**Background**

A school team plays two-against-two robot soccer with an infrared ball, indoors on carpet. It needs a pair of identical robots each season, which students build, program and repair themselves. The product is a small soccer robot that pushes the ball; it needs no kicker.

**Goals**

- Move in any direction without turning first, at 1.8 m/s or more.
- Accelerate straight ahead at 3 m/s² or more.
- Tell the ball's bearing all round to within 30 degrees under ceiling lights, and know when the ball is held.
- Know its heading, its distance from the field's walls on four sides, and when it crosses a white line.
- Play for 0.4 hours on one charge.
- Let a student change the battery without tools.
- Let the wheels and the wiring near them be checked by eye without taking anything off.

**Constraints**

- Volume: two robots a year.
- League gauge: the whole robot fits inside a cylinder 220 mm across and 220 mm high.
- Light class: 1,100 g at most, battery included.
- Ball: 74 mm across, about 0.1 kg. It may enter the robot's outline by 30 mm at most.
- Apart from the wheels, nothing hangs lower than 4 mm above the floor.
- The referee and the team snatch the robot up with one hand. What they hold must bear 32 N, about three times the robot's weight.
- One switch within reach from above cuts all power.
- The team's software runs on an Arduino Mega 2560, 101.6 x 53.3 mm, which must be used and must lift off for repair.
- Other robots ram it during play, and leads must stay clear of wheels.

# The design

**1. What the gauge, the scales and the carpet ask**

At 1.1 kg the robot weighs 10.8 N, so each of three wheels carries about 3.6 N. The cases that size things are the push ahead, the 32 N snatch, rams at the rim and the 220 mm gauge.

**2. Three wheels, with the gap at the front**

Two plain driven wheels can't move sideways. Four omniwheels can, but a fourth gearmotor alone adds 82 g, and my mass budget of 1,080 g leaves 20 g. So there are three, at 120 degrees. One stands at the rear and two flank the ball; a front wheel would stand in the recess.

The recess has a 40 mm flat between arcs of radius 48, so a 74 mm ball reaches the flat. It is 29.3 mm deep over the tape at the tips.

**3. Wheel and gearmotor**

- The wheel is 52 mm across. With 12 rollers the axle rises and falls by 0.8 mm as it rolls (26 - 25.2); with eight of the same size it would be 1.9 mm.
- Each roller is a printed pulley with a nitrile O-ring as its tyre, on a 2 mm steel pin trapped between two printed plates.
- A 25 mm gearmotor at 9.7:1 gives 0.055 N m at 760 rpm. Rim speed: 760/60 x 2π x 0.026 = 2.07 m/s. That is also the robot's speed in its slowest direction, straight along one wheel's travel.
- Push ahead, from the two front wheels: 2 x 0.055/0.026 x cos 30° = 3.7 N, or 3.4 m/s² at 1.08 kg. Each of the two then needs a grip of 2.1/3.6 = 0.6, and more as weight shifts to the rear.
- The motor bridges limit current to 2.9 A, which allows a peak of 0.22 N m. Three motors at that limit draw 8.7 A, or 9 A with the 5 V supply, under the 10 A main fuse.
- The wheel overhangs the gearhead's bush by 13 mm. Shaft stress: 3.6 x 13 / 6.3 = 7.4 MPa. Bush wear stays open: unless the gearmotor's maker permits this side load, an outboard bearing must be added.
- The shaft bottoms in a blind aluminium hub, which sets the wheel's place without measuring.

**4. Two decks and a drive bay**

A fully printed chassis is the alternative. At nearly equal mass, 1.5 mm aluminium is about 2.6 times as stiff as 3 mm PLA (69 x 1.5³ against 3.3 x 3³). So two laser-cut 5052 decks stand 60 mm apart on six aluminium standoffs, with a printed post filling each tip.

A clear 1 mm polycarbonate skirt and front wall close the bay and leave wheels and wiring in view. Skirt and screw heads reach a radius of 108 + 1.8 = 109.8 mm. The decks have 0.4 mm of play to both sheets, so a deck comes out with them in place.

**5. A battery between three motors**

The motors' cans end 30 mm from the centre. A pack lying flat across the deck between them would meet them, so the 24 x 72 x 35 pack stands on edge in a PETG box that walls it off. It goes in from below. A flush door with a tongue and a thumb screw holds it against a foam pad, and its plug is reached through an opening in the lower deck.

**6. Seeing the ball, far and held**

- Fourteen infrared receivers hang under a round main board, one every 25.7 degrees. They aren't drawn, nor are the board's motor bridges, fuses, converter and programming header. A black shade ring gives each its own chute, and a visor on the board's rim keeps off ceiling light. Fourteen also puts every post and pillar between two chutes.
- The 127 mm board sits 17 mm behind the middle. Centred, it would overhang the recess.
- A held ball rises only 3.5 mm above the upper deck, so a light gate looks across the recess. A ball against the flat cuts its beam by 3 mm.
- Four ultrasonic rangefinders face front, rear and sides. Four reflective sensors look through the lower deck for the white line.
- The compass stands on a mast about 147 mm above the motor cans, with stainless screws beside it.

**7. A handle that carries the switch**

The polycarbonate handle spans 139 mm between nylon pillars and leaves 28 mm above the controller for fingers, except under the switch and where leads cross. At the window nearest the middle, 32 N gives up to 32 x 58.5 x 80.5 / 139 = 1,084 N mm on a section modulus of 40 mm³, or 27 MPa. Polycarbonate yields at about 60 MPa. A rib under the rear edge, deepest beside the switch, makes up for the cut-out there. The mast's foot screws have a nylon patch, as liquid thread lock would crack the polycarbonate.

**8. Leads that miss the wheels**

- Each motor's pair is tied to its can, passes over the wheel and rises through a rim slot.
- The supply pair (18 AWG) rises through a rubber grommet with a 12 mm bore, which passes its plug.
- Bay sensor leads rise through two slots beside the shade and through the rear rim slot. The light gate's lamp leads rise beside the right motor's pair.
- Plugs on the main board are keyed. Three-way plugs share one order: ground, 5 V, signal.

**Making two a year**

Nothing here repays a mould.

- Laser: decks (deburred, painted black), skirt and front wall (cut flat, rolled warm), polypropylene visor.
- Filament printing, PLA: posts, brackets, wheel plates, rollers, gate holders and shade. Slender pieces are printed lying down, so the layers run along them.
- Filament printing, PETG: motor mounts, battery box and door, as they sit by warm motors.
- Filament printing, polycarbonate: handle, also lying down, in a printer with a closed, warm chamber.
- Turning, then milling: three 6061 hubs.
- Board house: the FR4 main board.
- Bought: gearmotors, O-rings, pins, standoffs, pack, switch, controller, sensor modules, plugs and screws.

**Putting it together**

1. Fit tyres and pins to the rollers, then close twelve between the plates on each hub.
2. Screw each motor into its mount, push the wheel on until it stops, and tighten the set screw on the flat.
3. On the upper deck, build up shade, board, visor, controller, pillars, rangefinders and gate holders, then the handle with its switch and compass.
4. On the lower deck, fit floor sensors, battery box, drives, standoffs, posts and wall brackets.
5. Join the decks with eight screws from above. Pass the leads up and plug them in while the sides are open.
6. Fit skirt and front wall, and tape the tips.
7. Load the pack, plug it in and shut the door.

For service, the controller pulls off its pin strips by hand, once the leads that cross it are unplugged and the switch's two, which have no plug, are bent aside. To lift the main board, take off the handle, the controller and the two end rangefinders; the bay stays shut.

**Check against the brief**

- Any direction, 1.8 m/s: met by calculation, 2.07 m/s in the slowest direction. Carpet to be tested.
- 3 m/s² ahead: met by calculation, 3.1 m/s² at the 1,170 g expected as drawn. That takes the rated torque; the peak, four times as high, also spins up the gears. Grip to be tested; if it falls short, the tyres must be softer.
- Ball bearing within 30 degrees: receivers every 25.7 degrees; performance under ceiling lights to be tested.
- Held ball, heading, four distances, white line: each has its sensor; to be tested.
- 0.4 hours: met by calculation with the pack as drawn. 11.1 V x 1.3 Ah = 14.4 Wh, or 0.7 h at an assumed 20 W. The draw in play must be measured before a smaller pack is chosen.
- Battery without tools: met, with a thumb screw and a plug pulled by hand.
- Wheels and wiring in view: met, through the clear skirt.
- Two a year: met, with no moulds.
- Gauge: met as drawn, 219.6 mm across and 188.5 mm high. Only 0.2 mm is left at the radius, so each robot is to be tested in the gauge. One that binds needs skirt screws with lower heads.
- 1,100 g: missed. The budget is 1,080 g, but with leads and solid prints I expect about 1,170 g. Acceleration would still be 3.1 m/s², but at least 70 g must come off before release, through a smaller pack (0.4 h at 20 W takes 8 Wh, or 0.72 Ah, plus a reserve), a box that fits it and lighter prints. What each saves has to be weighed, and the rams tested with the lighter prints.
- Ball entry of 30 mm: 29.3 mm at rest, but not shown with a ball pressed in. The front wall can then take up its 0.4 mm of play and bow between the decks. The bow must be worked out; if the total passes 0.65 mm, the flat needs a backing or a shallower recess.
- Floor clearance of 4 mm: met, 5.0 mm at the floor sensors and thumb screw, less 0.25 mm of roller play. How far the wheels sink into the carpet is to be tested; beyond 0.75 mm, lower motor mounts must raise the deck.
- 32 N snatch: met by calculation for the handle, 27 MPa against a yield of about 60 MPa; the threads in the nylon pillars are to be tested. PLA softens at about 60 °C, which a car in the sun can pass, so the robot mustn't be left in one. Someone will forget, and a soft handle can drop the robot on a foot, so the handle is polycarbonate, which softens only above 100 °C. Before release it must be pulled with 32 N while hot.
- Switch: met; it sits in the handle and cuts the motor bridges and the 5 V supply.
- Controller: met. A pillar stands before its USB jack, so it is programmed through a six-way header on the main board.
- Rams: to be tested.
- Leads clear of wheels: clear as routed, but not secured. The gate sensor's pair passes about 5 mm over the left wheel with nothing to hold it, so it must get a tie to the upper deck, which isn't in the model yet; check after each repair.

There are no wheel encoders. Compass and rangefinders correct the path instead, so wheel slip is seen late.

The changes needed before release aren't in the model yet: it still has the 1.3 Ah pack with its box, and the heavier prints, and it lacks the tie for the gate sensor's pair.

design.py (build123d, millimetres) builds the pieces and their assembly, and ends with product, the parts list, where each made piece names the folder of its shop programs. Its other words: bodies: what moves as one, the first standing still; joins: how the copies of a body hold; joints: a tree, each at 0 in the pose drawn; holds_by: the pair that keeps a setting, or hand, or load; rolls: how it runs on the floor; cables: drawn only; order: each copy with the way it comes from, and how far; show: about six seconds of the product at work; along: threaded on before the wire is fixed; in_place: wound, tied or threaded where it sits; yearly: how many are made in a year; spec: the ratings, loads, sizes and flows of such a product; drives: what moves each axis. Part 1 of 2:

FILE: design.py
"""Three-wheeled omniwheel soccer robot. The ball recess faces -x, the robot's left is -y; bearings count from the rear."""
import math

from build123d import *


# ---- Holes for the standard screws
M3, M3_CLOSE, M3_CLEAR = 3.0, 3.2, 3.4
TAP29_CLEAR, TAP29_PILOT = 3.2, 2.3  # tapping screw 2.9
TAP22_CLEAR, TAP22_PILOT = 2.6, 1.7  # tapping screw 2.2
HEX_AF, HEX_EYE = 5.5, 5.8  # M3 standoffs across flats, and the printed eyes that slide over them

# ---- Decks
DECK_R, DECK_T, BAY_H = 107, 1.5, 60  # the skirt's inside; with its screw heads it passes the 220 gauge
DECK_PLAY = 0.4  # between a deck's edge and the skirt or front wall, so that a deck comes out with them in place
LOWER_Z = 7.5
BAY_Z = LOWER_Z + DECK_T
UPPER_Z = BAY_Z + BAY_H
DECK_Z = UPPER_Z + DECK_T
WALL_T = 1  # skirt and front wall
RECESS_X, RECESS_FLAT, RECESS_R = -57, 20, 48  # the face that the ball meets: its back, half of its flat, its arcs; the league allows a depth of 30
RECESS_CENTRE = (RECESS_X - RECESS_R, RECESS_FLAT)
POST_CIRCLE_R, POST_BEARINGS = 98, (20, 60, 100, -100, -60, -20)
SLOT_CIRCLE_R, SLOT_L, SLOT_W, SLOT_BEARINGS = 96, 39, 12, (0, 40, 80, 120, -120, -80, -40)
SPARE_HOLES = ((-65.5, 61), (-65.5, 67.5), (-36.5, -61))
GROMMET_AT, GROMMET_HOLE, GROMMET_BORE, GROMMET_D, GROMMET_LIP = (38, 74), 16, 12, 21, 2  # the supply lead's plug passes through it once
VENT_D = 90  # lets air up under the main board; the shade's floor covers its edge
SECTOR_R, SECTOR_BEARING, SECTOR_SPAN = (46, 88), 60, 60  # an opening on each side of the lower deck
WHEEL_SLOT_R, WHEEL_SLOT_L = (82.5, 102.5), 46

# ---- Skirt, front wall and their posts
SKIRT_H = DECK_Z - LOWER_Z
SKIRT_SCREW_Z = (-13, 13)  # from the middle of the bay
BAY_MID = BAY_Z + BAY_H / 2
POST_W, POST_BACK, POST_EYE_H, POST_PLAY = 9, 4.4, 3, 0.45
PILOT_DEPTH, DEEP_PILOT_DEPTH, STEM_PILOT_DEPTH = 6.5, 9.2, 12.5  # for tapping screws 6.5, 9.5 and 13 long
TIP_SCREW_BEARING, TIP_SKIRT_BEARING = 138.5, 139
TIP_BACK_SLANT = 60  # lets a tip post's back pass the wheel
TIP_BACK_BEARING, TIP_BACK_X, TIP_WALL_ANGLE = 135, -70.6, 50  # how far a tip post runs along the skirt, inward, and along the wall
WALL_SCREW_ANGLE, WALL_SCREW_Z = 61, (-20, 0, 20)  # angles on the recess arc count from its flat
BRACKET_ANGLE, BRACKET_SCREW_SPREAD, BRACKET_SCREW_H, BRACKET_L, BRACKET_D, BRACKET_H = 13, 6, 3.5, 20, 9, 8.5
BRACKET_FOOT_R = RECESS_R + WALL_T + 5
TIP_MARK_ANGLE, TIP_MARK_DEPTH = 54.5, 2  # two small holes in a tip post, behind the wall
TAPE_T, TAPE_W = 0.2, 8.5
UPPER_TAPE_L, LOWER_TAPE_L = (19, 12), (12, 13)  # along the skirt, along the wall

# ---- Omniwheel
DRIVE_BEARINGS = (-120, 120, 0)  # left, right, rear
WHEEL_PLANE_R, WHEEL_TURN = 93.5, 30  # the set screw's angle from straight down
ROLLERS, ROLLER_CIRCLE_R = 12, 18.5
ROLLER_D, ROLLER_W, ROLLER_BORE = 12, 4, 2.3
TYRE_BORE, TYRE_CORD = 10, 2.5  # O-ring 9 x 2.5, as it sits stretched on its roller
TYRE_R = (TYRE_BORE + TYRE_CORD) / 2
WHEEL_R = ROLLER_CIRCLE_R + TYRE_R + TYRE_CORD / 2
AXLE_Z = (ROLLER_CIRCLE_R + TYRE_R) * math.cos(math.pi / ROLLERS) + TYRE_CORD / 2  # it stands on two rollers
PIN_D, PIN_L, PIN_PLAY = 2, 8, 0.2
PLATE_T, PLATE_RIM_R, ROLLER_PLAY, TYRE_PLAY = 3.5, 4.6, 0.3, 0.5
HUB_D, HUB_T, HUB_PILOT_D, HUB_PILOT_L, HUB_CHAMFER = 19, 6, 7, 5, 0.3
HUB_BORE_L = 6.5  # the shaft's end bottoms in it, which sets the wheel's plane
HUB_CIRCLE_D, HUB_SCREWS, HUB_SCREW_ANGLE, SET_SCREW_L = 12.7, 4, -45, 8  # angles on the wheel count from the set screw

# ---- Gearmotor of the 25 mm class, and its mount
MOTOR_FACE_R = 78
GEARHEAD_D, GEARHEAD_L, CAN_D, MOTOR_L, BOSS_D, BOSS_H, MOTOR_HOLES = 25, 17, 24.4, 48, 7, 2.5, 17
SHAFT_D, SHAFT_FLAT, SHAFT_L, SHAFT_PLAY = 4, 3.5, 12.5, 0.03
MOTOR_TAB_Y, MOTOR_TAB_L = 9, 3
TIE_R, TIE_W, TIE_T, TIE_HEAD = 46, 2.5, 1, (3.6, 5, 4.7)  # a cable tie round the can relieves the tabs
MOUNT_W, MOUNT_FACE_T, MOUNT_L = 33, 3, 23
MOUNT_SCREWS = [(y, z) for y in (-13, 13) for z in (-4, -18)]  # across, and along the axle from the motor's face

# ---- Light gate: it shines across the recess through a port in each wing, and a 74 mm ball that lies against the flat cuts it by 3
# The LED's 20 degree beam is 40 wide at the sensor, and the holders' play turns it 5 degrees at most, so nothing is aimed.
GATE_SCREWS_X, GATE_SCREW_Y = (-57, -50.3), 53
GATE_X, GATE_Z, GATE_Y, GATE_D = -66, 55.5, (55, 67), 12.5
GATE_FOOT_AT, GATE_FOOT, GATE_NECK_W = (-55.3, 54), (17.4, 9, 9), 8.4
GATE_EYE_D, GATE_HOOD_D, GATE_HOOD_L = 4.4, 6.4, 1.8
BEAM_PORT = (11, 7)  # on the beam, and long, as the beam meets the wall aslant
MODULE_D, MODULE_L, MODULE_Y = 6, 13, 58

# ---- Battery box: the pack goes straight up into it through the lower deck, and a door shuts it in
PACK_AT, PACK, PACK_PLAY, PACK_LEAD_H = (11, 8), (24, 72, 35), 0.5, 20
BOX_WALL, BOX_PLAY, BOX_SLOT_W = 1.25, 0.25, 10  # the slot lets the pack's leads pass
BOX_ROOM = (PACK[0] + 2 * PACK_PLAY, PACK[1] + 2 * PACK_PLAY)
BOX = (BOX_ROOM[0] + 2 * BOX_WALL, BOX_ROOM[1] + 2 * BOX_WALL)
BOX_LUG, BOX_LUGS_Y, BOX_SCREW_OUT = (8.25, 7, 10), (10, 19), 4.75  # a pair in front and a pair behind
HATCH_RUN_OUT = 8  # the hatch opens into the right sector, so no lead meets an edge
PAD, PAD_SQUEEZE = (20, 46, 3), 1  # foam under the roof keeps the pack down on the door
DOOR_T, DOOR_TONGUE, DOOR_SCREW_AT, DOOR_BOSS_D = 3, 3, (20, 50), 8
DOOR_SCREW_L, KNURL_D, KNURL_H, KNURL_GROOVES = 10, 12, 2.5, 34  # DIN 653 thumb screw M3
INSERT_D, INSERT_L = 4, 6
PACK_Z = LOWER_Z + DOOR_T
ROOF_Z = PACK_Z + PACK[2] + PAD[2] - PAD_SQUEEZE
BAY_SOCKET_AT, SLEEVE_L, SLEEVE_SLIT = (31.5, 50), 9, 2.8  # the XT30 socket looks down through the right sector

# ---- Floor sensors
FLOOR_SENSORS = ((-42, -5, 90), (-9, -72, 90), (-9, 72, -90), (58, -22, 180))  # the eye's x and y, and the way to its screw
FLOOR_SCREW, FLOOR_SPACER, FLOOR_EYE = 10, 3, (10.2, 5.8, 7)
FLOOR_WIRE_X = -7

# ---- Infrared shade, visor and main board
STACK_X, STACK_H, STACK_PLAY = 17, 25, 0.4
STACK_SCREW_R, STACK_SCREW_BEARINGS = 59.5, (45, 135, 225, 315)
RECEIVERS, RECEIVER_R = 14, 52  # with this number all four posts and the pillars stand between two chutes
RECEIVER_BEARINGS = [(k + 0.5) * 360 / RECEIVERS for k in range(RECEIVERS)]
SHADE_R, SHADE_WALL, SHADE_LIP, CHUTE_W = (45.5, 62), 1.2, 2, 9
SHADE_RELIEF = (56, 1.2)  # radius and depth of the room for the pins under the board
LEAD_SLOT_BEARING, LEAD_SLOT_R, LEAD_SLOT = 180 - 360 / RECEIVERS, 63.5, (17, 10)  # the bay's sensor plugs come up here, outside the shade
VISOR_R, VISOR_T, VISOR_TAB_D = (61, 73), 0.5, 6
VISOR_GAPS, VISOR_NOTCH_Y, VISOR_NOTCH = (18, 7), 74.5, (17, 18)  # each half stops this far from the middle in front and behind, and is notched for the pillars
BOARD_R, BOARD_T = 63.5, 1.6
BOARD_Z = DECK_Z + STACK_H
BOARD_TOP = BOARD_Z + BOARD_T
PITCH, PIN_SIDE, PIN_HOLE, PIN_TAIL = 2.54, 0.64, 1.0, 2.7  # 0.1 inch pin headers
CONTACT_GRIP = 0.06

# ---- Controller: Arduino Mega 2560, face down; its own x runs to the robot's left, its own y to the front
MEGA_L, MEGA_W, MEGA_CORNER = 101.6, 53.34, (21.5, 47.6)  # the corner's place is counted from the main board's middle
MEGA_SOCKET_H, STRIP_BAR_H, STRIP_PINS = 8.5, 4, 8
MEGA_ROWS = {"power": (27.94, 2.54), "A0": (50.8, 2.54), "A8": (73.66, 2.54), "AREF": (23.876, 50.8), "D7": (45.72, 50.8), "D14": (68.58, 50.8)}  # first pin of each row
MEGA_HOLES = ((13.97, 2.54), (15.24, 50.8), (66.04, 7.62), (66.04, 35.56), (90.17, 50.8), (96.52, 2.54))
MEGA_END_SOCKET, MEGA_ISP, MEGA_USB_JACK, MEGA_POWER_JACK = (95.25, 29.21), (64.9, 27.94), (1.7, 38.1), (5.2, 7.6)
MEGA_Z = BOARD_TOP + STRIP_BAR_H + MEGA_SOCKET_H

# ---- Connectors on the main board, KK 254 pattern: ways, and x and y from its middle
# The header's wall stands close to the pins and the plug's holes lie off its middle, so a turned plug lands on the wall.
SOCKET_X, SOCKET_BAR_H, SOCKET_WALL, SOCKET_H, SOCKET_PIN_L, SOCKET_HOLE = (-2.9, 2.9), 3.2, 1.4, 11.7, 7.5, 1.2
PLUG_X, PLUG_H, PLUG_RIB = (-1.4, 3.4), 12.8, (1.2, 1.2)
PLUG_TOP = BOARD_TOP + SOCKET_BAR_H + PLUG_H
MOTOR_ROW, INNER_ROW, OUTER_ROW = 37, -36, -43.2
CONNECTORS = {
    "left motor": (2, MOTOR_ROW, -21), "rear motor": (2, MOTOR_ROW, -7), "right motor": (2, MOTOR_ROW, 7),
    "left range": (3, INNER_ROW, -26), "rear range": (3, INNER_ROW, -16), "front range": (3, INNER_ROW, 8), "right range": (3, INNER_ROW, 19),
    "left floor": (3, OUTER_ROW, -15.4), "gate sensor": (3, OUTER_ROW, -6.7), "front floor": (3, OUTER_ROW, 2), "gate LED": (3, OUTER_ROW, 10.7),
    "right floor": (3, OUTER_ROW, 19.4), "rear floor": (3, 45.3, -15), "compass": (4, INNER_ROW, -5),
}
XT30_AT, XT30, XT30_PITCH, XT30_HOLE, XT30_H = (27, 33.5), (5.2, 10.2), 5, 1.8, (10, 7)
SWITCH_PADS, SWITCH_PAD_HOLE = ((33.5, 19), (38.5, 19)), 1.5
SERIAL_AT, SERIAL_WAYS = (46.5, 0), 6  # the controller is programmed here, as a pillar stands before its USB jack

# ---- Rangefinders and their posts
END_POST_H, SIDE_POST_H, SENSOR_POST_T = 47, 50.5, 6.3
SENSOR_POSTS = {"front": (180, 50.5, END_POST_H), "rear": (0, 84.5, END_POST_H), "left": (-90, 84.5, SIDE_POST_H), "right": (90, 84.5, SIDE_POST_H)}  # bearing, radius, height
HEAD_W, HEAD_H, STEM_W, FOOT_W, FOOT_H, FOOT_SCREW = 49, 22.5, 8.5, 51, 4, 22.3
CAN_X, TRANSDUCER_D, TRANSDUCER_L, MESH_D = 12.65, 16, 12.6, 12.6
RANGE_BOARD, RANGE_HOLES, RANGE_SPACER = (45.7, 21.3), ((20.3, 8.1), (-20.3, -8.1)), 5
RANGE_PLUG_X, RANGE_PLUG = -12, (7.8, 10, 4.4)
CRYSTAL_AT, CRYSTAL = (3.5, 6.8), (9.5, 3.6, 2.5)
LAMP_Y, LAMP_WINDOW, WASHER_T = 8, (5, 3), 0.5

# ---- Handle, switch and compass
PILLAR_H, PILLAR_Y, PILLAR_X = 75, 69.5, 4
PILLARS = ((-PILLAR_X, -PILLAR_Y), (PILLAR_X, -PILLAR_Y), (-PILLAR_X, PILLAR_Y))
PILLAR_TAPE_H = 40
HANDLE_L, HANDLE_W, HANDLE_T = 147, 26, 4
HANDLE_WINDOW, HANDLE_WINDOWS_Y = (13, 21), (-52.5, -21.5, 52.5)
HANDLE_RIB_W, HANDLE_RIB = 3.3, ((-62, 0), (-45, 3), (11, 3), (21, 5), (42, 5), (62, 0))  # under the rear edge: y and depth, deepest beside the switch
HANDLE_Z = DECK_Z + PILLAR_H
HANDLE_TOP = HANDLE_Z + HANDLE_T
SWITCH_Y, SWITCH_RIM, SWITCH_CUT, SWITCH_PANEL = 32, (21, 15, 2), (19.2, 13), 1.75  # rocker switch 21 x 15
SWITCH_CORNER_R, SWITCH_RELIEF = 1, (20.8, 9)  # under the switch's rim
SWITCH_DEPTH, SWITCH_TILT, SWITCH_TABS, SWITCH_TAB = 12.5, 10, (0, 7), (0.8, 4.8, 7.5)
MAST_H, MAST_AF, MASTS = 35, 4.75, ((-4.5, -5.5), (9, 7))
MAST_BOSS_D, MAST_BOSS_H = 7, 3  # brings the screws' heads level with the rib
COMPASS, COMPASS_PLUG_AT, COMPASS_WAYS = (24, 19), (-9.5, 1.5), 6
COMPASS_BAR_H, COMPASS_PLUG_H = 2.5, 14
COMPASS_Z = HANDLE_TOP + MAST_H

POWER_D, MOTOR_D, SIGNAL_D = 2.4, 1.6, 1.2  # leads of 18, 22 and 26 AWG

UP = (Align.CENTER, Align.CENTER, Align.MIN)
DOWN = (Align.CENTER, Align.CENTER, Align.MAX)
CUT = Mode.SUBTRACT


# ---- Places
def polar(r, bearing, centre=(0, 0)):
    return centre[0] + r * math.cos(math.radians(bearing)), centre[1] + r * math.sin(math.radians(bearing))


def both_sides(points):
    return [(x, side * y) for side in (1, -1) for x, y in points]


def facing(point, z, bearing):
    """At a point, with its z level and along a bearing, and its y up."""
    return Plane(origin=(*point, z), x_dir=(*polar(1, bearing + 90), 0), z_dir=(*polar(1, bearing), 0)).location


def on_skirt(bearing, z, r=DECK_R):
    return facing(polar(r, bearing), z, bearing)


def on_wall(angle, z, side=1, r=RECESS_R + WALL_T):
    """On an arc of the recess, looking toward the ball."""
    x, y = polar(r, angle, RECESS_CENTRE)
    return facing((x, side * y), z, 180 + side * angle)


def row(ways):
    return [(k - (ways - 1) / 2) * PITCH for k in range(ways)]


def strip_at(name):
    """The middle of a pin strip, from the main board's middle."""
    x, y = MEGA_ROWS[name]
    return MEGA_CORNER[0] - y, MEGA_CORNER[1] - x - (STRIP_PINS - 1) * PITCH / 2


def connector_pins(name):
    ways, x, y = CONNECTORS[name]
    return [(x, y - along) for along in row(ways)]


_span, _lean = math.hypot(*RECESS_CENTRE), math.degrees(math.atan2(RECESS_CENTRE[1], RECESS_CENTRE[0]))
TIP_BEARING = _lean - math.degrees(math.acos((DECK_R**2 + _span**2 - (RECESS_R + WALL_T) ** 2) / (2 * DECK_R * _span)))
TIP = polar(DECK_R, TIP_BEARING)  # where the rim meets the recess
TIP_ANGLE = math.degrees(math.atan2(TIP[1] - RECESS_CENTRE[1], TIP[0] - RECESS_CENTRE[0]))
BEAM_ANGLE = math.degrees(math.acos((GATE_X - RECESS_CENTRE[0]) / (RECESS_R + WALL_T / 2)))  # where the gate's beam crosses a wing
TIP_SCREW = polar(POST_CIRCLE_R, TIP_SCREW_BEARING)
SKIRT_SCREW_BEARINGS = (-TIP_SKIRT_BEARING, *sorted(POST_BEARINGS), TIP_SKIRT_BEARING)
BRACKET_SCREW_ANGLES = (BRACKET_ANGLE - BRACKET_SCREW_SPREAD, BRACKET_ANGLE + BRACKET_SCREW_SPREAD)
BRACKET_SCREW_Z = BAY_Z + BRACKET_SCREW_H
POST_HOLES = [polar(POST_CIRCLE_R, a) for a in POST_BEARINGS]
TIP_HOLES = both_sides([TIP_SCREW])
BRACKET_HOLES = both_sides([polar(BRACKET_FOOT_R, BRACKET_ANGLE, RECESS_CENTRE)])
GATE_HOLES = both_sides([(x, GATE_SCREW_Y) for x in GATE_SCREWS_X])
MOUNT_HOLES = [polar(y, a + 90, polar(MOTOR_FACE_R + z, a)) for a in DRIVE_BEARINGS for y, z in MOUNT_SCREWS]
FLOOR_HOLES = [polar(FLOOR_SCREW, a, (x, y)) for x, y, a in FLOOR_SENSORS]
BOX_LUGS = [Pos(PACK_AT[0] + end * BOX[0] / 2, side * y) * Rot(0, 0, 90 - 90 * end) for end, y in zip((-1, 1), BOX_LUGS_Y) for side in (1, -1)]
BOX_HOLES = [tuple((lug * Pos(BOX_SCREW_OUT, 0)).position)[:2] for lug in BOX_LUGS]
LEAD_SLOTS = [Rot(0, 0, side * LEAD_SLOT_BEARING) * Pos(LEAD_SLOT_R, 0) for side in (1, -1)]
BOARD_HOLES = [polar(STACK_SCREW_R, a) for a in STACK_SCREW_BEARINGS]
STACK_HOLES = [(STACK_X + x, y) for x, y in BOARD_HOLES]
FOOT_HOLES = [polar(side * FOOT_SCREW, a + 90, polar(r, a)) for a, r, _ in SENSOR_POSTS.values() for side in (1, -1)]
STEM_HOLES = [polar(r, a) for a, r, _ in SENSOR_POSTS.values()]
HANDLE_HOLES = both_sides([(-PILLAR_X, PILLAR_Y), (PILLAR_X, PILLAR_Y)])
HUB_HOLES = [polar(HUB_CIRCLE_D / 2, HUB_SCREW_ANGLE + k * 360 / HUB_SCREWS) for k in range(HUB_SCREWS)]


# ---- Chassis
def deck_blank():
    with BuildSketch() as blank:
        Circle(DECK_R - DECK_PLAY)
        with Locations((RECESS_CENTRE[0], 0)):
            SlotCenterToCenter(2 * RECESS_FLAT, 2 * (RECESS_R + WALL_T + DECK_PLAY), rotation=90, mode=CUT)
        fillet(blank.vertices().group_by(Axis.X)[0], 1)
        with Locations(*POST_HOLES, *TIP_HOLES):
            Circle(M3_CLEAR / 2, mode=CUT)
    return blank.sketch


def make_upper_deck():
    with BuildPart() as deck:
        with BuildSketch():
            add(deck_blank())
            with Locations(*[Rot(0, 0, a) * Pos(SLOT_CIRCLE_R, 0) for a in SLOT_BEARINGS]):
                SlotOverall(SLOT_L, SLOT_W, rotation=90, mode=CUT)
            with Locations(*STACK_HOLES, *HANDLE_HOLES, *FOOT_HOLES, *GATE_HOLES, *SPARE_HOLES):
                Circle(M3_CLEAR / 2, mode=CUT)
            with Locations(*STEM_HOLES):
                Circle(M3_CLEAR / 2, mode=CUT)
            with Locations(GROMMET_AT):
                Circle(GROMMET_HOLE / 2, mode=CUT)
            with Locations((STACK_X, 0)):
                Circle(VENT_D / 2, mode=CUT)
                with Locations(*LEAD_SLOTS):
                    SlotOverall(*LEAD_SLOT, mode=CUT)
        extrude(amount=DECK_T)
    return deck.part


def deck_sector(bearing):
    with BuildSketch() as sector:
        Circle(SECTOR_R[1])
        Circle(SECTOR_R[0], mode=CUT)
        Polygon((0, 0), polar(2 * DECK_R, bearing - SECTOR_SPAN / 2), polar(2 * DECK_R, bearing + SECTOR_SPAN / 2), align=None, mode=Mode.INTERSECT)
        fillet(sector.vertices(), 4)
    return sector.sketch


def make_lower_deck():
    with BuildSketch() as hatch:
        with Locations((PACK_AT[0], PACK_AT[1] + HATCH_RUN_OUT / 2)):
            RectangleRounded(BOX[0] + 2 * BOX_PLAY, BOX[1] + 2 * BOX_PLAY + HATCH_RUN_OUT, BOX_WALL + BOX_PLAY)
        corners = [*hatch.vertices(), *deck_sector(SECTOR_BEARING).vertices()]
        add(deck_sector(SECTOR_BEARING))
        fillet([v for v in hatch.vertices() if min(v.distance_to(corner) for corner in corners) > 0.1], 1)
    with BuildPart() as deck:
        with BuildSketch():
            add(deck_blank())
            add([deck_sector(-SECTOR_BEARING), hatch.sketch], mode=CUT)
            with Locations(*[Rot(0, 0, a) * Pos(sum(WHEEL_SLOT_R) / 2, 0) for a in DRIVE_BEARINGS]):
                RectangleRounded(WHEEL_SLOT_R[1] - WHEEL_SLOT_R[0], WHEEL_SLOT_L, 4, mode=CUT)
            with Locations(*MOUNT_HOLES, *BRACKET_HOLES, *FLOOR_HOLES, *BOX_HOLES):
                Circle(M3_CLEAR / 2, mode=CUT)
            with Locations(*[Pos(x, y) * Rot(0, 0, a) for x, y, a in FLOOR_SENSORS]):  # windows that also key the floor sensors
                RectangleRounded(FLOOR_EYE[0] + 0.6, FLOOR_EYE[1] + 0.6, 0.5, mode=CUT)
        extrude(amount=DECK_T)
    return deck.part


def make_skirt():
    with BuildPart() as skirt:
        with BuildSketch(Plane.XY.offset(LOWER_Z)):
            Circle(DECK_R + WALL_T)
            Circle(DECK_R, mode=CUT)
            Polygon((0, 0), polar(2 * DECK_R, TIP_BEARING), polar(2 * DECK_R, -TIP_BEARING), align=None, mode=CUT)
        extrude(amount=SKIRT_H)
        with Locations(*[on_skirt(a, BAY_MID + z) for a in SKIRT_SCREW_BEARINGS for z in SKIRT_SCREW_Z]):
            Cylinder(TAP22_CLEAR / 2, 4 * WALL_T, mode=CUT)
    return skirt.part


def make_front_wall():
    with BuildPart() as wall:
        with BuildSketch(Plane.XY.offset(LOWER_Z)):
            with Locations((RECESS_CENTRE[0], 0)):
                SlotCenterToCenter(2 * RECESS_FLAT, 2 * (RECESS_R + WALL_T), rotation=90)
                SlotCenterToCenter(2 * RECESS_FLAT, 2 * RECESS_R, rotation=90, mode=CUT)
            half = [RECESS_CENTRE, polar(2 * RECESS_R, TIP_ANGLE, RECESS_CENTRE), (0, DECK_R)]
            Polygon(*[(x, -y) for x, y in half], *reversed(half), align=None, mode=Mode.INTERSECT)
        extrude(amount=SKIRT_H)
        for side in (1, -1):
            with Locations(*[on_wall(WALL_SCREW_ANGLE, BAY_MID + z, side) for z in WALL_SCREW_Z]):
                Cylinder(TAP29_CLEAR / 2, 4 * WALL_T, mode=CUT)
            with Locations(*[on_wall(a, BRACKET_SCREW_Z, side) for a in BRACKET_SCREW_ANGLES]):
                Cylinder(TAP22_CLEAR / 2, 4 * WALL_T, mode=CUT)
            with BuildSketch(Plane(on_wall(BEAM_ANGLE, GATE_Z, side))):
                SlotOverall(*BEAM_PORT)
            extrude(amount=2 * WALL_T, both=True, mode=CUT)
    return wall.part


def make_tip_post():
    """Fills a tip between the decks. Turned end for end, it fits the other tip."""
    back = polar(DECK_R, TIP_BACK_BEARING)
    on_arc = polar(RECESS_R + WALL_T, TIP_WALL_ANGLE, RECESS_CENTRE)
    knee = (TIP_BACK_X, back[1] - (TIP_BACK_X - back[0]) * math.tan(math.radians(TIP_BACK_SLANT)))
    with BuildPart() as post:
        with BuildSketch() as plan:
            with BuildLine():
                RadiusArc(back, TIP, -DECK_R)
                RadiusArc(TIP, on_arc, RECESS_R + WALL_T)
                Polyline(on_arc, (TIP_BACK_X, on_arc[1] + 2), knee, back)
            make_face()
            fillet(plan.vertices().sort_by(Axis.Y)[:1] + plan.vertices().sort_by(Axis.Y)[-1:] + plan.vertices().sort_by(Axis.X)[:1], 1)
        extrude(amount=BAY_H / 2, both=True)
        with Locations((*TIP_SCREW, BAY_H / 2), (*TIP_SCREW, -BAY_H / 2)):
            Cylinder(TAP29_PILOT / 2, 2 * DEEP_PILOT_DEPTH, mode=CUT)
        with Locations(*[on_skirt(TIP_SKIRT_BEARING, z) for z in SKIRT_SCREW_Z]):
            Cylinder(TAP22_PILOT / 2, 2 * PILOT_DEPTH, mode=CUT)
        with Locations(*[on_wall(WALL_SCREW_ANGLE, z) for z in WALL_SCREW_Z]):
            Cylinder(TAP29_PILOT / 2, 2 * DEEP_PILOT_DEPTH, mode=CUT)
        with Locations(*[on_wall(TIP_MARK_ANGLE, z) for z in SKIRT_SCREW_Z]):
            Cylinder(TAP22_PILOT / 2, 2 * TIP_MARK_DEPTH, mode=CUT)
    return post.part


def make_skirt_post():
    """A bar whose two hexagon eyes slide over a deck standoff; x points outward."""
    face, height = DECK_R - POST_CIRCLE_R - 0.1, BAY_H - POST_PLAY
    with BuildPart() as post:
        with BuildSketch() as plan:
            Polygon((-POST_BACK, -POST_W / 2), (face, -POST_W / 2), (face, POST_W / 2), (-POST_BACK, POST_W / 2), align=None)
            fillet(plan.vertices().group_by(Axis.X)[0], 3.5)
            RegularPolygon(HEX_EYE / 2, 6, major_radius=False, rotation=30, mode=CUT)
        extrude(amount=height)
        with Locations((HEX_EYE / 2 + 0.3, 0, POST_EYE_H)):
            Box(10, POST_W, height - 2 * POST_EYE_H, align=(Align.MAX, Align.CENTER, Align.MIN), mode=CUT)
        with Locations(*[facing((face, 0), BAY_H / 2 + z, 0) for z in SKIRT_SCREW_Z]):
            Cylinder(TAP22_PILOT / 2, 2 * face, mode=CUT)
    return post.part


def make_wall_bracket():
    """Holds the foot of the front wall; the origin is the centre of the recess arc."""
    inner = RECESS_R + WALL_T
    with BuildPart() as bracket:
        with BuildSketch() as plan:
            with Locations((inner + BRACKET_D, 0)):
                Rectangle(2 * BRACKET_D, BRACKET_L, align=(Align.MAX, Align.CENTER))
            Circle(inner, mode=CUT)
            fillet(plan.vertices().group_by(Axis.X)[-1], 1.5)
            with Locations((BRACKET_FOOT_R, 0)):
                Circle(TAP29_PILOT / 2, mode=CUT)
        extrude(amount=BRACKET_H)
        with Locations(*[facing(polar(inner, a), BRACKET_SCREW_H, a) for a in (-BRACKET_SCREW_SPREAD, BRACKET_SCREW_SPREAD)]):
            Cylinder(TAP22_PILOT / 2, 2 * PILOT_DEPTH, mode=CUT)
    return bracket.part


def tip_tape(along_skirt, along_wall):
    """Tape folded over the seam of skirt and front wall."""
    on_rim = TIP_BEARING - math.degrees(along_skirt / DECK_R)
    on_arc = TIP_ANGLE - math.degrees(along_wall / RECESS_R)
    with BuildPart() as tape:
        with BuildSketch():
            for grow, mode in ((WALL_T + TAPE_T, Mode.ADD), (WALL_T, CUT)):
                with BuildLine(mode=Mode.PRIVATE) as edge:
                    start, end = polar(DECK_R + grow, on_rim), polar(RECESS_R + WALL_T - grow, on_arc, RECESS_CENTRE)
                    fold = polar(DECK_R + grow, TIP_BEARING), polar(RECESS_R + WALL_T - grow, TIP_ANGLE, RECESS_CENTRE)
                    RadiusArc(start, fold[0], -DECK_R - grow)
                    RadiusArc(*fold, -grow)
                    RadiusArc(fold[1], end, RECESS_R + WALL_T - grow)
                    Polyline(end, polar(RECESS_R + WALL_T, on_arc, RECESS_CENTRE), polar(DECK_R, on_rim), start)
                make_face(edge.edges(), mode=mode)
        extrude(amount=TAPE_W / 2, both=True)
    return tape.part


def make_upper_tape():
    return tip_tape(*UPPER_TAPE_L)


def make_lower_tape():
    return tip_tape(*LOWER_TAPE_L)


# ---- Drive: z runs outward along the axle
def make_motor_mount():
    """A face plate and a sleeve round the gearhead; x points down to the deck."""
    drop = AXLE_Z - BAY_Z
    with BuildPart() as mount:
        with BuildSketch(Plane.XY.offset(MOUNT_FACE_T)):
            Circle(MOUNT_W / 2)
            Rectangle(2 * MOUNT_W, MOUNT_W, align=(Align.MIN, Align.CENTER))
            with Locations((drop, 0)):
                Rectangle(2 * MOUNT_W, MOUNT_W, align=(Align.MIN, Align.CENTER), mode=CUT)
        extrude(amount=-MOUNT_FACE_T - MOUNT_L)
        Cylinder(GEARHEAD_D / 2 + 0.2, MOUNT_L, align=DOWN, mode=CUT)
        chamfer(mount.faces().sort_by(Axis.Z)[0].inner_wires()[0].edges(), 0.6)
        Cylinder(BOSS_D / 2 + 0.15, MOUNT_FACE_T, align=UP, mode=CUT)
        with Locations((0, MOTOR_HOLES / 2), (0, -MOTOR_HOLES / 2)):
            Cylinder(M3_CLEAR / 2, MOUNT_FACE_T, align=UP, mode=CUT)
        with Locations(*[Pos(drop, y, z) * Rot(0, 90, 0) for y, z in MOUNT_SCREWS]):
            Cylinder(TAP29_PILOT / 2, DEEP_PILOT_DEPTH, align=DOWN, mode=CUT)
    return mount.part


def make_gearmotor():
    with BuildPart() as motor:
        Cylinder(GEARHEAD_D / 2, GEARHEAD_L, align=DOWN)
        Cylinder(CAN_D / 2, MOTOR_L, align=DOWN)
        chamfer(motor.faces().sort_by(Axis.Z)[0].edges() + motor.faces().sort_by(Axis.Z)[-1].edges(), 0.4)
        Cylinder(BOSS_D / 2, BOSS_H, align=UP)
        with Locations((0, 0, -MOTOR_L)):
            Cylinder(3.2, 1.5, align=DOWN)  # rear bush
            with Locations((0, MOTOR_TAB_Y), (0, -MOTOR_TAB_Y)):
                Box(2.4, 0.5, MOTOR_TAB_L, align=DOWN)
            with Locations((6.5, 0)):
                Box(4, 5, 2.5, align=DOWN)  # suppression capacitor
        with Locations((0, 0, -8)):
            Cylinder(SHAFT_D / 2 + 0.01, 8 + BOSS_H, align=UP, mode=CUT)
        with Locations((0, MOTOR_HOLES / 2), (0, -MOTOR_HOLES / 2)):
            Cylinder(M3 / 2, 5, align=DOWN, mode=CUT)
    return motor.part


def make_motor_shaft():
    with BuildPart() as shaft:
        with Locations((0, 0, SHAFT_L)):
            Cylinder((SHAFT_D - SHAFT_PLAY) / 2, SHAFT_L + 7.9, align=DOWN)
        chamfer(shaft.faces().sort_by(Axis.Z)[-1].edges(), 0.3)
        with Locations((SHAFT_FLAT - SHAFT_D / 2, 0, SHAFT_L)):
            Box(SHAFT_D, SHAFT_D, 8, align=(Align.MIN, Align.CENTER, Align.MAX), mode=CUT)
    return shaft.part


def make_cable_tie():
    with BuildSketch() as bundle:
        Circle(CAN_D / 2)
        with Locations((-(CAN_D + MOTOR_D) / 2, 0)):
            SlotOverall(2 * MOTOR_D + 0.6, MOTOR_D + 0.4, rotation=90)
        make_hull()
    with BuildPart() as tie:
        with BuildSketch():
            add(offset(bundle.sketch, TIE_T, mode=Mode.PRIVATE))
            add(bundle.sketch, mode=CUT)
        extrude(amount=TIE_W / 2, both=True)
        with Locations(Rot(0, 0, 110) * Pos(CAN_D / 2 + TIE_T / 2, 0)):
            Box(*TIE_HEAD, align=(Align.MIN, Align.CENTER, Align.CENTER))
    return tie.part


def make_hub():
    """The flange's face that bears on the wheel lies on z = 0."""
    with BuildPart() as hub:
        Cylinder(HUB_D / 2, HUB_T, align=DOWN)
        Cylinder(HUB_PILOT_D / 2, HUB_PILOT_L, align=UP)
        with Locations((0, 0, -HUB_T)):
            Cylinder(SHAFT_D / 2, HUB_BORE_L, align=UP, mode=CUT)
        ends = hub.faces().sort_by(Axis.Z)
        chamfer(ends[0].edges() + ends[-1].outer_wire().edges() + hub.edges().filter_by(GeomType.CIRCLE).filter_by_position(Axis.Z, 0, 0).sort_by(SortBy.RADIUS)[-1:], HUB_CHAMFER)
        with Locations(*HUB_HOLES):
            Cylinder(M3 / 2, HUB_T, align=DOWN, mode=CUT)
        with Locations(facing((0, 0), -HUB_T / 2, 0)):
            Cylinder(M3 / 2, HUB_D, align=UP, mode=CUT)
    return hub.part


def wheel_plate(pilot_depth):
    """Half of the wheel's body; the parting face lies on z = 0."""
    rim, flank = ROLLER_D / 2 + ROLLER_PLAY, ROLLER_W / 2 + ROLLER_PLAY
    slot_side = [(rim, flank), (-rim, flank), (ROLLER_CIRCLE_R - WHEEL_R - TYRE_PLAY, TYRE_CORD / 2 + TYRE_PLAY)]
    with BuildPart() as plate:
        with BuildSketch(Plane.XZ):
            with Locations((ROLLER_CIRCLE_R, 0)):
                Circle(PLATE_RIM_R)
            Rectangle(ROLLER_CIRCLE_R, PLATE_T, align=Align.MIN)
            Rectangle(WHEEL_R, WHEEL_R, align=Align.MIN, mode=Mode.INTERSECT)
        revolve(axis=Axis.Z)
        with BuildSketch():  # each slot tapers from the roller's flanks to its tyre, so a loaded roller finds no ledge to ride on
            with PolarLocations(ROLLER_CIRCLE_R, ROLLERS, HUB_SCREW_ANGLE):
                Polygon(*slot_side, *[(x, -y) for x, y in reversed(slot_side)], align=None)
        extrude(amount=ROLLER_D / 2, mode=CUT)
        with PolarLocations(ROLLER_CIRCLE_R, ROLLERS, HUB_SCREW_ANGLE):
            Box(PIN_D + PIN_PLAY, PIN_L + 2 * PIN_PLAY, PIN_D + PIN_PLAY, mode=CUT)  # square pin pockets
        with Locations(*HUB_HOLES):
            Cylinder(M3_CLEAR / 2, PLATE_T, align=UP, mode=CUT)
        Cylinder(HUB_PILOT_D / 2 + 0.15, pilot_depth, align=UP, mode=CUT)
    return plate.part


def make_inner_plate():
    return wheel_plate(PLATE_T)


def make_outer_plate():
    return wheel_plate(HUB_PILOT_L - PLATE_T + 0.5)


def make_roller():
    root = TYRE_R - TYRE_CORD / math.sqrt(2) + 0.1  # of a right-angled groove that the tyre beds into
    with BuildPart() as roller:
        Cylinder(ROLLER_D / 2, ROLLER_W)
        with BuildSketch(Plane.XZ):
            Polygon((root + 0.3, -0.3), (root + 2, -2), (root + 2, 2), (root + 0.3, 0.3), align=None)
        revolve(axis=Axis.Z, mode=CUT)
        Cylinder(ROLLER_BORE / 2, ROLLER_W, mode=CUT)
    return roller.part


def make_tyre():
    with BuildPart() as tyre:
        Torus(TYRE_R, TYRE_CORD / 2)
    return tyre.part


def make_roller_pin():
    with BuildPart() as pin:
        Cylinder(PIN_D / 2, PIN_L, align=UP)
        chamfer(pin.edges().filter_by(GeomType.CIRCLE), 0.2)
    return pin.part


# ---- In the drive bay
def make_right_gate_holder():
    """A tube that hangs under the upper deck and looks across the recess; a flat lets it stand by the tip post, and the module stops behind its eye."""
    length = GATE_Y[1] - GATE_Y[0]
    with BuildPart() as holder:
        with Locations((*GATE_FOOT_AT, UPPER_Z)):
            Box(*GATE_FOOT, align=DOWN)
        fillet(holder.edges().filter_by(Axis.Z), 1.5)
        with Locations((GATE_X, sum(GATE_Y) / 2, UPPER_Z)):
            Box(GATE_NECK_W, length, UPPER_Z - GATE_Z, align=DOWN)
        with Locations(facing((GATE_X, GATE_Y[0]), GATE_Z, 90)):
            Cylinder(GATE_D / 2, length, align=UP)
            Cylinder(GATE_EYE_D / 2, length, align=UP, mode=CUT)
            Cylinder(GATE_HOOD_D / 2, GATE_HOOD_L, align=UP, mode=CUT)
        with Locations(facing((GATE_X, MODULE_Y), GATE_Z, 90)):
            Cylinder(MODULE_D / 2 + 0.1, length, align=UP, mode=CUT)
        split(bisect_by=Plane.YZ.offset(GATE_X - GATE_NECK_W / 2))
        with Locations(*[(x, GATE_SCREW_Y, UPPER_Z) for x in GATE_SCREWS_X]):
            Cylinder(TAP29_PILOT / 2, GATE_FOOT[2], align=DOWN, mode=CUT)
    return holder.part


def make_left_gate_holder():
    with BuildPart() as holder:
        add(mirror(make_right_gate_holder(), about=Plane.XZ, mode=Mode.PRIVATE))
    return holder.part


def make_gate_module():
    with BuildPart() as module:
        Cylinder(MODULE_D / 2, MODULE_L, align=UP)
        chamfer(module.edges().filter_by(GeomType.CIRCLE), 0.3)
        Cylinder(1.5, 1.5, align=UP, mode=CUT)
    return module.part


def make_battery():
    with BuildPart() as pack:
        Box(*PACK, align=UP)
        fillet(pack.edges(), 2)
    return pack.part


def make_battery_pad():
    with BuildPart() as pad:
        Box(*PAD, align=DOWN)
    return pad.part


def make_battery_box():
    """Walls the pack off from the motors. Its sides line the hatch, and its lugs bridge the deck across it."""
    top, end = ROOF_Z + BOX_WALL, PACK_AT[1] + BOX_ROOM[1] / 2
    reach, width, height = BOX_LUG
    with BuildPart() as box:
        with BuildSketch(Plane.XY.offset(top)):
            with Locations(PACK_AT):
                RectangleRounded(*BOX, BOX_WALL)
        extrude(amount=LOWER_Z - top)
        with Locations((*PACK_AT, LOWER_Z)):
            Box(*BOX_ROOM, ROOF_Z - LOWER_Z, align=UP, mode=CUT)
            Box(BOX_ROOM[0], BOX[1], DOOR_T + BOX_PLAY, align=UP, mode=CUT)  # the door passes under both ends
        with Locations((PACK_AT[0], end, LOWER_Z)):
            Box(BOX_SLOT_W, 4 * BOX_WALL, DOOR_T + PACK[2], align=UP, mode=CUT)
        with BuildSketch(*[Plane(lug * Rot(90, 0, 0)) for lug in BOX_LUGS]):
            Polygon((0, BAY_Z), (reach, BAY_Z), (reach, BAY_Z + height), (0, BAY_Z + height + reach), align=None)
        extrude(amount=width / 2, both=True)
        with Locations(*[(x, y, BAY_Z) for x, y in BOX_HOLES]):
            Cylinder(TAP29_PILOT / 2, DEEP_PILOT_DEPTH, align=UP, mode=CUT)
        with BuildSketch(Plane.XY.offset(top)):  # column for the door's screw
            with Locations(DOOR_SCREW_AT):
                Circle(DOOR_BOSS_D / 2)
                Rectangle(DOOR_BOSS_D, DOOR_SCREW_AT[1] - end, align=(Align.CENTER, Align.MAX))
        extrude(amount=PACK_Z - top)
        with Locations((*DOOR_SCREW_AT, PACK_Z)):
            Cylinder(INSERT_D / 2, INSERT_L + 2, align=UP, mode=CUT)
        with BuildSketch(Plane.XY.offset(top)):  # sleeve for the socket
            with Locations((DOOR_SCREW_AT[0], BAY_SOCKET_AT[1])):
                RectangleRounded(BAY_SOCKET_AT[0] - DOOR_SCREW_AT[0] + XT30[1] / 2 + BOX_WALL + 0.1, DOOR_BOSS_D, 1, align=(Align.MIN, Align.CENTER))
        extrude(amount=-BOX_WALL - SLEEVE_L)
        with BuildSketch(Plane.XY.offset(ROOF_Z)):
            with Locations(BAY_SOCKET_AT):
                add(xt30_plan(-0.1), rotation=90)
        extrude(amount=-SLEEVE_L, mode=CUT)
        with Locations((BAY_SOCKET_AT[0] - (XT30_PITCH + SLEEVE_SLIT) / 2, BAY_SOCKET_AT[1], top)):  # its leads are laid in from the side
            Box(2 * XT30[1], SLEEVE_SLIT, BOX_WALL + SLEEVE_L, align=(Align.MIN, Align.CENTER, Align.MAX), mode=CUT)
    return box.part


def make_battery_door():
    """Lies flush in the hatch: its tongue rests on the deck, and its ear takes the thumb screw."""
    start, end = PACK_AT[1] - BOX[1] / 2, PACK_AT[1] + BOX[1] / 2
    width, ear = BOX_ROOM[0] - 2 * BOX_PLAY, DOOR_SCREW_AT[0] - DOOR_BOSS_D / 2
    with BuildPart() as door:
        with BuildSketch(Plane.XY.offset(LOWER_Z)):
            with Locations((PACK_AT[0], end)):
                RectangleRounded(width, BOX[1] + DOOR_TONGUE, 1, align=(Align.CENTER, Align.MAX))
            with Locations(DOOR_SCREW_AT):
                Circle(DOOR_BOSS_D / 2)
            with Locations((ear, DOOR_SCREW_AT[1])):
                Rectangle(PACK_AT[0] + width / 2 - ear, DOOR_BOSS_D, align=(Align.MIN, Align.MAX))
            with Locations(DOOR_SCREW_AT):
                Circle(M3_CLEAR / 2, mode=CUT)
        extrude(amount=DOOR_T)
        with Locations((PACK_AT[0], start + BOX_PLAY, LOWER_Z)):
            Box(BOX[0], 2 * DOOR_TONGUE, DECK_T, align=(Align.CENTER, Align.MAX, Align.MIN), mode=CUT)
        chamfer(door.faces().sort_by(Axis.Y)[0].edges().sort_by(Axis.Z)[0], 0.5)
    return door.part


def make_floor_sensor():
    with BuildPart() as sensor:
        with BuildSketch():
            with Locations((2.5, 0)):
                RectangleRounded(23, 9, 1)
            with Locations((FLOOR_SCREW, 0)):
                Circle(M3_CLOSE / 2, mode=CUT)
        extrude(amount=BOARD_T)
        Box(*FLOOR_EYE, align=DOWN)
        with Locations((0, 0, BOARD_T)):
            Box(5, 4, 1.5, align=UP)  # comparator
            with Locations((FLOOR_WIRE_X, 0)):
                Box(3, 7.5, 5, align=UP)  # socket
    return sensor.part


# ---- Sensor stack
def make_shade_ring():
    """A wall with a chute for each infrared receiver, on a floor that is keyed on the board's standoffs; each of these ends one chute's side."""
    height, inner, outer = STACK_H - STACK_PLAY, *SHADE_R
    with BuildPart() as shade:
        with BuildSketch():
            with PolarLocations(inner - 1, RECEIVERS, RECEIVER_BEARINGS[0]):
                Rectangle(outer, CHUTE_W + 2 * SHADE_WALL, align=(Align.MIN, Align.CENTER))
                Rectangle(outer, CHUTE_W, align=(Align.MIN, Align.CENTER), mode=CUT)
            Circle(inner + SHADE_WALL)
            Circle(inner, mode=CUT)
            Circle(outer, mode=Mode.INTERSECT)
            with PolarLocations(STACK_SCREW_R, len(BOARD_HOLES), STACK_SCREW_BEARINGS[0]):
                Rectangle(HEX_EYE, HEX_EYE + 1.2, mode=CUT)
        extrude(amount=height)
        with Locations((0, 0, height)):
            Cylinder(*SHADE_RELIEF, align=DOWN, mode=CUT)
        with BuildSketch():
            Circle(outer + SHADE_LIP)
            Circle(inner - SHADE_LIP, mode=CUT)
            with PolarLocations(STACK_SCREW_R, len(BOARD_HOLES), STACK_SCREW_BEARINGS[0]):
                RegularPolygon(HEX_EYE / 2, 6, major_radius=False, rotation=30, mode=CUT)
            with Locations(*LEAD_SLOTS):
                SlotOverall(*LEAD_SLOT, mode=CUT)
        extrude(amount=SHADE_WALL)
    return shade.part


def make_visor():
    """Lies on the board's rim, with a tab under each of two screws, and keeps ceiling light off the receivers. Turned over, it fits the other side."""
    with BuildPart() as visor:
        with BuildSketch():
            Circle(VISOR_R[1])
            Circle(VISOR_R[0], mode=CUT)
            with Locations(*BOARD_HOLES):
                Circle(VISOR_TAB_D / 2)
                Circle(M3_CLOSE / 2, mode=CUT)
            for gap, end in zip(VISOR_GAPS, (Align.MAX, Align.MIN)):
                with Locations((0, gap)):
                    Rectangle(DECK_R, DECK_R, align=(end, Align.MAX), mode=CUT)
            with Locations((-STACK_X, VISOR_NOTCH_Y)):
                RectangleRounded(*VISOR_NOTCH, 1, mode=CUT)
        extrude(amount=VISOR_T)
    return visor.part


def make_main_board():
    with BuildPart() as board:
        with BuildSketch():
            Circle(BOARD_R)
            with Locations(*BOARD_HOLES):
                Circle(M3_CLOSE / 2, mode=CUT)
            with Locations(*[(x, y + along) for x, y in map(strip_at, MEGA_ROWS) for along in row(STRIP_PINS)]):
                Circle(PIN_HOLE / 2, mode=CUT)
            with Locations(*[pin for name in CONNECTORS for pin in connector_pins(name)]):
                Circle(SOCKET_HOLE / 2, mode=CUT)
            with Locations(*[(XT30_AT[0], XT30_AT[1] + side * XT30_PITCH / 2) for side in (1, -1)]):
                Circle(XT30_HOLE / 2, mode=CUT)
            with Locations(*[(SERIAL_AT[0], SERIAL_AT[1] + along) for along in row(SERIAL_WAYS)]):
                Circle(PIN_HOLE / 2, mode=CUT)
            with Locations(*SWITCH_PADS):
                Circle(SWITCH_PAD_HOLE / 2, mode=CUT)
        extrude(amount=BOARD_T)
    return board.part


def make_controller():
    """Arduino Mega 2560, with its parts on top; z = 0 is the face that they stand on."""
    with BuildPart() as mega:
        with BuildSketch() as outline:
            Rectangle(MEGA_L, MEGA_W, align=Align.MIN)
            fillet(outline.vertices(), 2)
            with Locations(*MEGA_HOLES):
                Circle(M3_CLOSE / 2, mode=CUT)
        extrude(amount=-BOARD_T)
        with Locations((52, 27)):
            Box(14, 14, 1.2, align=UP)  # ATmega2560
        with Locations((20, 35)):
            Box(5, 5, 1, align=UP)  # USB bridge
        with Locations((18, 9.5), (25, 9.5)):
            Cylinder(3.15, 5.5, align=UP)
        with Locations(*[(x + k * PITCH, y, -BOARD_T) for x, y in MEGA_ROWS.values() for k in range(STRIP_PINS)]):
            Cylinder(0.7, 0.8, align=DOWN)  # solder joints
        for header, ways in ((MEGA_END_SOCKET, 18), (MEGA_ISP, 3)):
            with Locations((*header, -BOARD_T)):
                with GridLocations(PITCH, PITCH, 2, ways):
                    Cylinder(0.7, 0.8, align=DOWN)
    return mega.part


def make_controller_socket():
    with BuildPart() as socket:
        Box(PITCH, STRIP_PINS * PITCH, MEGA_SOCKET_H, align=UP)
        with Locations(*[(0, y) for y in row(STRIP_PINS)]):
            Box(PIN_SIDE - CONTACT_GRIP, PIN_SIDE, 6.5, align=UP, mode=CUT)
    return socket.part


def make_controller_end_socket():
    with BuildPart() as socket:
        Box(2 * PITCH, 18 * PITCH, MEGA_SOCKET_H, align=UP)
    return socket.part


def make_usb_jack():
    with BuildPart() as jack:
        Box(16, 12, 10.8, align=UP)
        with Locations((-8, 0, 5.6)):
            Box(16, 8.5, 7.8, mode=CUT)
    return jack.part


def make_power_jack():
    with BuildPart() as jack:
        Box(14, 9, 10.8, align=UP)
        with Locations(facing((-7, 0), 6.5, 0)):
            Cylinder(3.2, 9, align=UP, mode=CUT)
    return jack.part


def make_pin_strip():
    with BuildPart() as strip:
        Box(PITCH, STRIP_PINS * PITCH, STRIP_BAR_H, align=UP)
        with Locations(*[(0, y, -PIN_TAIL) for y in row(STRIP_PINS)]):
            Box(PIN_SIDE, PIN_SIDE, PIN_TAIL + STRIP_BAR_H + 6, align=UP)
    return strip.part


def make_socket(ways):
    """Pin header with a polarising wall."""
    beside = (Align.MIN, Align.CENTER, Align.MIN)
    with BuildPart() as socket:
        with Locations((SOCKET_X[0], 0)):
            Box(SOCKET_X[1] - SOCKET_X[0], ways * PITCH, SOCKET_BAR_H, align=beside)
            Box(SOCKET_WALL, (ways - 1) * PITCH, SOCKET_H, align=beside)
        chamfer(socket.faces().sort_by(Axis.Z)[-1].edges().sort_by(Axis.X)[-1], 0.6)
        with Locations(*[(0, y, -PIN_TAIL) for y in row(ways)]):
            Box(PIN_SIDE, PIN_SIDE, PIN_TAIL + SOCKET_BAR_H + SOCKET_PIN_L, align=UP)
    return socket.part


def make_plug(ways):
    """Its two ribs take the header's wall between them, so it can't go on one way along either."""
    width = ways * PITCH + 0.6
    with BuildPart() as plug:
        with Locations((PLUG_X[0], 0, SOCKET_BAR_H)):
            Box(PLUG_X[1] - PLUG_X[0], width, PLUG_H, align=(Align.MIN, Align.CENTER, Align.MIN))
            with Locations(*[(0, side * (width - PLUG_RIB[1]) / 2) for side in (1, -1)]):
                Box(*PLUG_RIB, SOCKET_H - SOCKET_BAR_H, align=(Align.MAX, Align.CENTER, Align.MIN))
        with Locations(*[(0, y, SOCKET_BAR_H) for y in row(ways)]):
            Box(PIN_SIDE - CONTACT_GRIP, PIN_SIDE, SOCKET_PIN_L + 0.5, align=UP, mode=CUT)
            with Locations((0, 0, PLUG_H)):
                Box(1.8, 1.8, 3, align=DOWN, mode=CUT)
    return plug.part

def make_compass_socket():
    """A plain pin header whose first pin, a spare one, is cut off at the bar for the key."""
    with BuildPart() as socket:
        Box(PITCH, COMPASS_WAYS * PITCH, COMPASS_BAR_H, align=UP)
        with Locations(*[(0, y) for y in row(COMPASS_WAYS)]):
            Box(PIN_SIDE, PIN_SIDE, PIN_TAIL, align=DOWN)
        with Locations(*[(0, y, COMPASS_BAR_H) for y in row(COMPASS_WAYS)[1:]]):
            Box(PIN_SIDE, PIN_SIDE, 6, align=UP)
    return socket.part


def make_compass_plug():
    """Its first way is stopped by a key peg: turned round, it lands on the last pin."""
    with BuildPart() as plug:
        with Locations((0, 0, COMPASS_BAR_H)):
            Box(PITCH, COMPASS_WAYS * PITCH, COMPASS_PLUG_H, align=UP)
            with Locations(*[(0, y) for y in row(COMPASS_WAYS)[1:]]):
                Box(PIN_SIDE - CONTACT_GRIP, PIN_SIDE, 6.5, align=UP, mode=CUT)
                with Locations((0, 0, COMPASS_PLUG_H)):
                    Box(1.8, 1.8, 3, align=DOWN, mode=CUT)
    return plug.part


def xt30_plan(inset=0):
    """Round at one end, so that it mates one way only."""
    with BuildSketch() as plan:
        Rectangle(XT30[0] - 2 * inset, XT30[1] - 2 * inset)
        fillet(plan.vertices().group_by(Axis.Y)[-1], 2.4 - inset)
    return plan.sketch


def make_battery_socket():
    with BuildPart() as socket:
        with BuildSketch():
            add(xt30_plan())
        extrude(amount=XT30_H[0])
        with BuildSketch(Plane.XY.offset(XT30_H[0])):
            add(xt30_plan(0.6))
        extrude(amount=-5.5, mode=CUT)
        with Locations((0, XT30_PITCH / 2), (0, -XT30_PITCH / 2)):
            Cylinder(0.8, PIN_TAIL, align=DOWN)
    return socket.part


def make_battery_plug():
    with BuildPart() as plug:
        for inset, length in ((0, XT30_H[1]), (0.6 - CONTACT_GRIP / 2, -5)):
            with BuildSketch(Plane.XY.offset(XT30_H[0])):
                add(xt30_plan(inset))
            extrude(amount=length)
    return plug.part


# ---- Rangefinders: x across, y up, z outward
def sensor_post(height, foot_hole):
    with BuildPart() as post:
        with BuildSketch() as face:
            with Locations((0, height)):
                RectangleRounded(HEAD_W, HEAD_H, 2)
            Rectangle(STEM_W, height, align=(Align.CENTER, Align.MIN))
            Rectangle(FOOT_W, FOOT_H, align=(Align.CENTER, Align.MIN))
            fillet([v for v in face.vertices() if abs(v.X) < STEM_W], 1.5)
            fillet([v for v in face.vertices() if abs(v.X) > FOOT_SCREW and abs(v.Y - FOOT_H) < 0.1], 1)
        extrude(amount=SENSOR_POST_T / 2, both=True)
        chamfer(post.faces().sort_by(Axis.Z)[-1].edges(), 0.4)
        with Locations((0, height)):
            with Locations((CAN_X, 0), (-CAN_X, 0)):
                Cylinder(TRANSDUCER_D / 2 + 0.3, SENSOR_POST_T, mode=CUT)
            with Locations(*RANGE_HOLES):
                Cylinder(TAP29_PILOT / 2, SENSOR_POST_T, mode=CUT)
            with Locations((0, LAMP_Y)):
                Box(*LAMP_WINDOW, SENSOR_POST_T, mode=CUT)  # shows the activity lamp
        with Locations(*[Pos(side * FOOT_SCREW, 0) * Rot(-90, 0, 0) for side in (1, -1)]):
            Cylinder(foot_hole / 2, FOOT_H, align=UP, mode=CUT)
        with Locations(Rot(-90, 0, 0)):  # a screw up the stem takes a knock off the slender foot
            Cylinder(TAP29_PILOT / 2, STEM_PILOT_DEPTH, align=UP, mode=CUT)
    return post.part


def make_end_sensor_post():
    return sensor_post(END_POST_H, M3_CLEAR)


def make_side_sensor_post():
    return sensor_post(SIDE_POST_H, TAP29_PILOT)


def make_rangefinder_board():
    """The transducers stand on z = 0."""
    with BuildPart() as board:
        Box(*RANGE_BOARD, BOARD_T, align=DOWN)
        with Locations(*RANGE_HOLES):
            Cylinder(3.1 / 2, BOARD_T, align=DOWN, mode=CUT)
        with Locations((0, 0, -BOARD_T)):
            with Locations((14, -3), (0, -1)):
                Box(6, 8, 1.1, align=DOWN)
            with Locations((7.5, -2.7)):
                with GridLocations(0, 3.2, 1, 5):
                    Box(3.2, 1.8, 1.1, align=DOWN)
        with BuildSketch(Plane.XY.offset(-BOARD_T)):
            with Locations(CRYSTAL_AT):
                SlotOverall(*CRYSTAL[:2])
        extrude(amount=-CRYSTAL[2])
        with Locations((0, LAMP_Y)):
            Box(2, 1.2, 0.8, align=UP)  # activity lamp
    return board.part


def make_transducer():
    with BuildPart() as can:
        Cylinder(TRANSDUCER_D / 2, TRANSDUCER_L, align=UP)
        fillet(can.faces().sort_by(Axis.Z)[-1].edges(), 0.5)
        with Locations((0, 0, TRANSDUCER_L)):
            Cylinder(MESH_D / 2, 0.8, align=DOWN, mode=CUT)
    return can.part


def make_transducer_mesh():
    with BuildPart() as mesh:
        with Locations((0, 0, TRANSDUCER_L - 0.8)):
            Cylinder(MESH_D / 2, 0.5, align=UP)
    return mesh.part


def make_rangefinder_plug():
    with BuildPart() as plug:
        with Locations((RANGE_PLUG_X, -1, -BOARD_T)):
            Box(*RANGE_PLUG, align=(Align.CENTER, Align.MIN, Align.MAX))
    return plug.part


# ---- Handle
def make_handle():
    cut_l, cut_w = SWITCH_CUT[0] + 0.2, SWITCH_CUT[1]
    with BuildPart() as handle:
        with BuildSketch():
            RectangleRounded(HANDLE_W, HANDLE_L, 3)
            with Locations(*[(0, y) for y in HANDLE_WINDOWS_Y]):
                RectangleRounded(*HANDLE_WINDOW, 2, mode=CUT)
            with Locations((0, SWITCH_Y)):
                Rectangle(cut_l, cut_w - 0.4, mode=CUT)
                Rectangle(cut_l - 2 * SWITCH_CORNER_R, cut_w, mode=CUT)
                with GridLocations(cut_l - 2 * SWITCH_CORNER_R, cut_w - 0.4, 2, 2):  # round corners that clear the switch and leave the rails whole
                    Circle(SWITCH_CORNER_R, mode=CUT)
            with Locations(*HANDLE_HOLES):
                Circle(M3_CLOSE / 2, mode=CUT)
        extrude(amount=HANDLE_T)
        chamfer(handle.faces().sort_by(Axis.Z)[-1].outer_wire().edges(), 0.4)
        with BuildSketch(Plane.YZ.offset(HANDLE_W / 2)):
            Polygon(*[(y, -depth) for y, depth in HANDLE_RIB], align=None)
        extrude(amount=HANDLE_RIB_W, dir=(-1, 0, 0))
        with BuildSketch(Plane.XY.offset(HANDLE_T - SWITCH_PANEL)):  # thins the panel for the switch's catches
            with Locations((0, SWITCH_Y)):
                RectangleRounded(*SWITCH_RELIEF, 2)
        extrude(amount=-2 * HANDLE_T, mode=CUT)
        with Locations(*MASTS):
            Cylinder(MAST_BOSS_D / 2, MAST_BOSS_H, align=DOWN)
            Cylinder(M3_CLOSE / 2, 2 * HANDLE_T, mode=CUT)
    return handle.part


def make_pillar_tape():
    """Binds the two left pillars together."""
    with BuildSketch() as pair:
        with Locations((PILLAR_X, 0), (-PILLAR_X, 0)):
            RegularPolygon(HEX_AF / 2, 6, major_radius=False)
        Rectangle(2 * PILLAR_X, HEX_AF)
    with BuildPart() as tape:
        with BuildSketch():
            add(offset(pair.sketch, TAPE_T, mode=Mode.PRIVATE))
            add(pair.sketch, mode=CUT)
        extrude(amount=PILLAR_TAPE_H)
    return tape.part
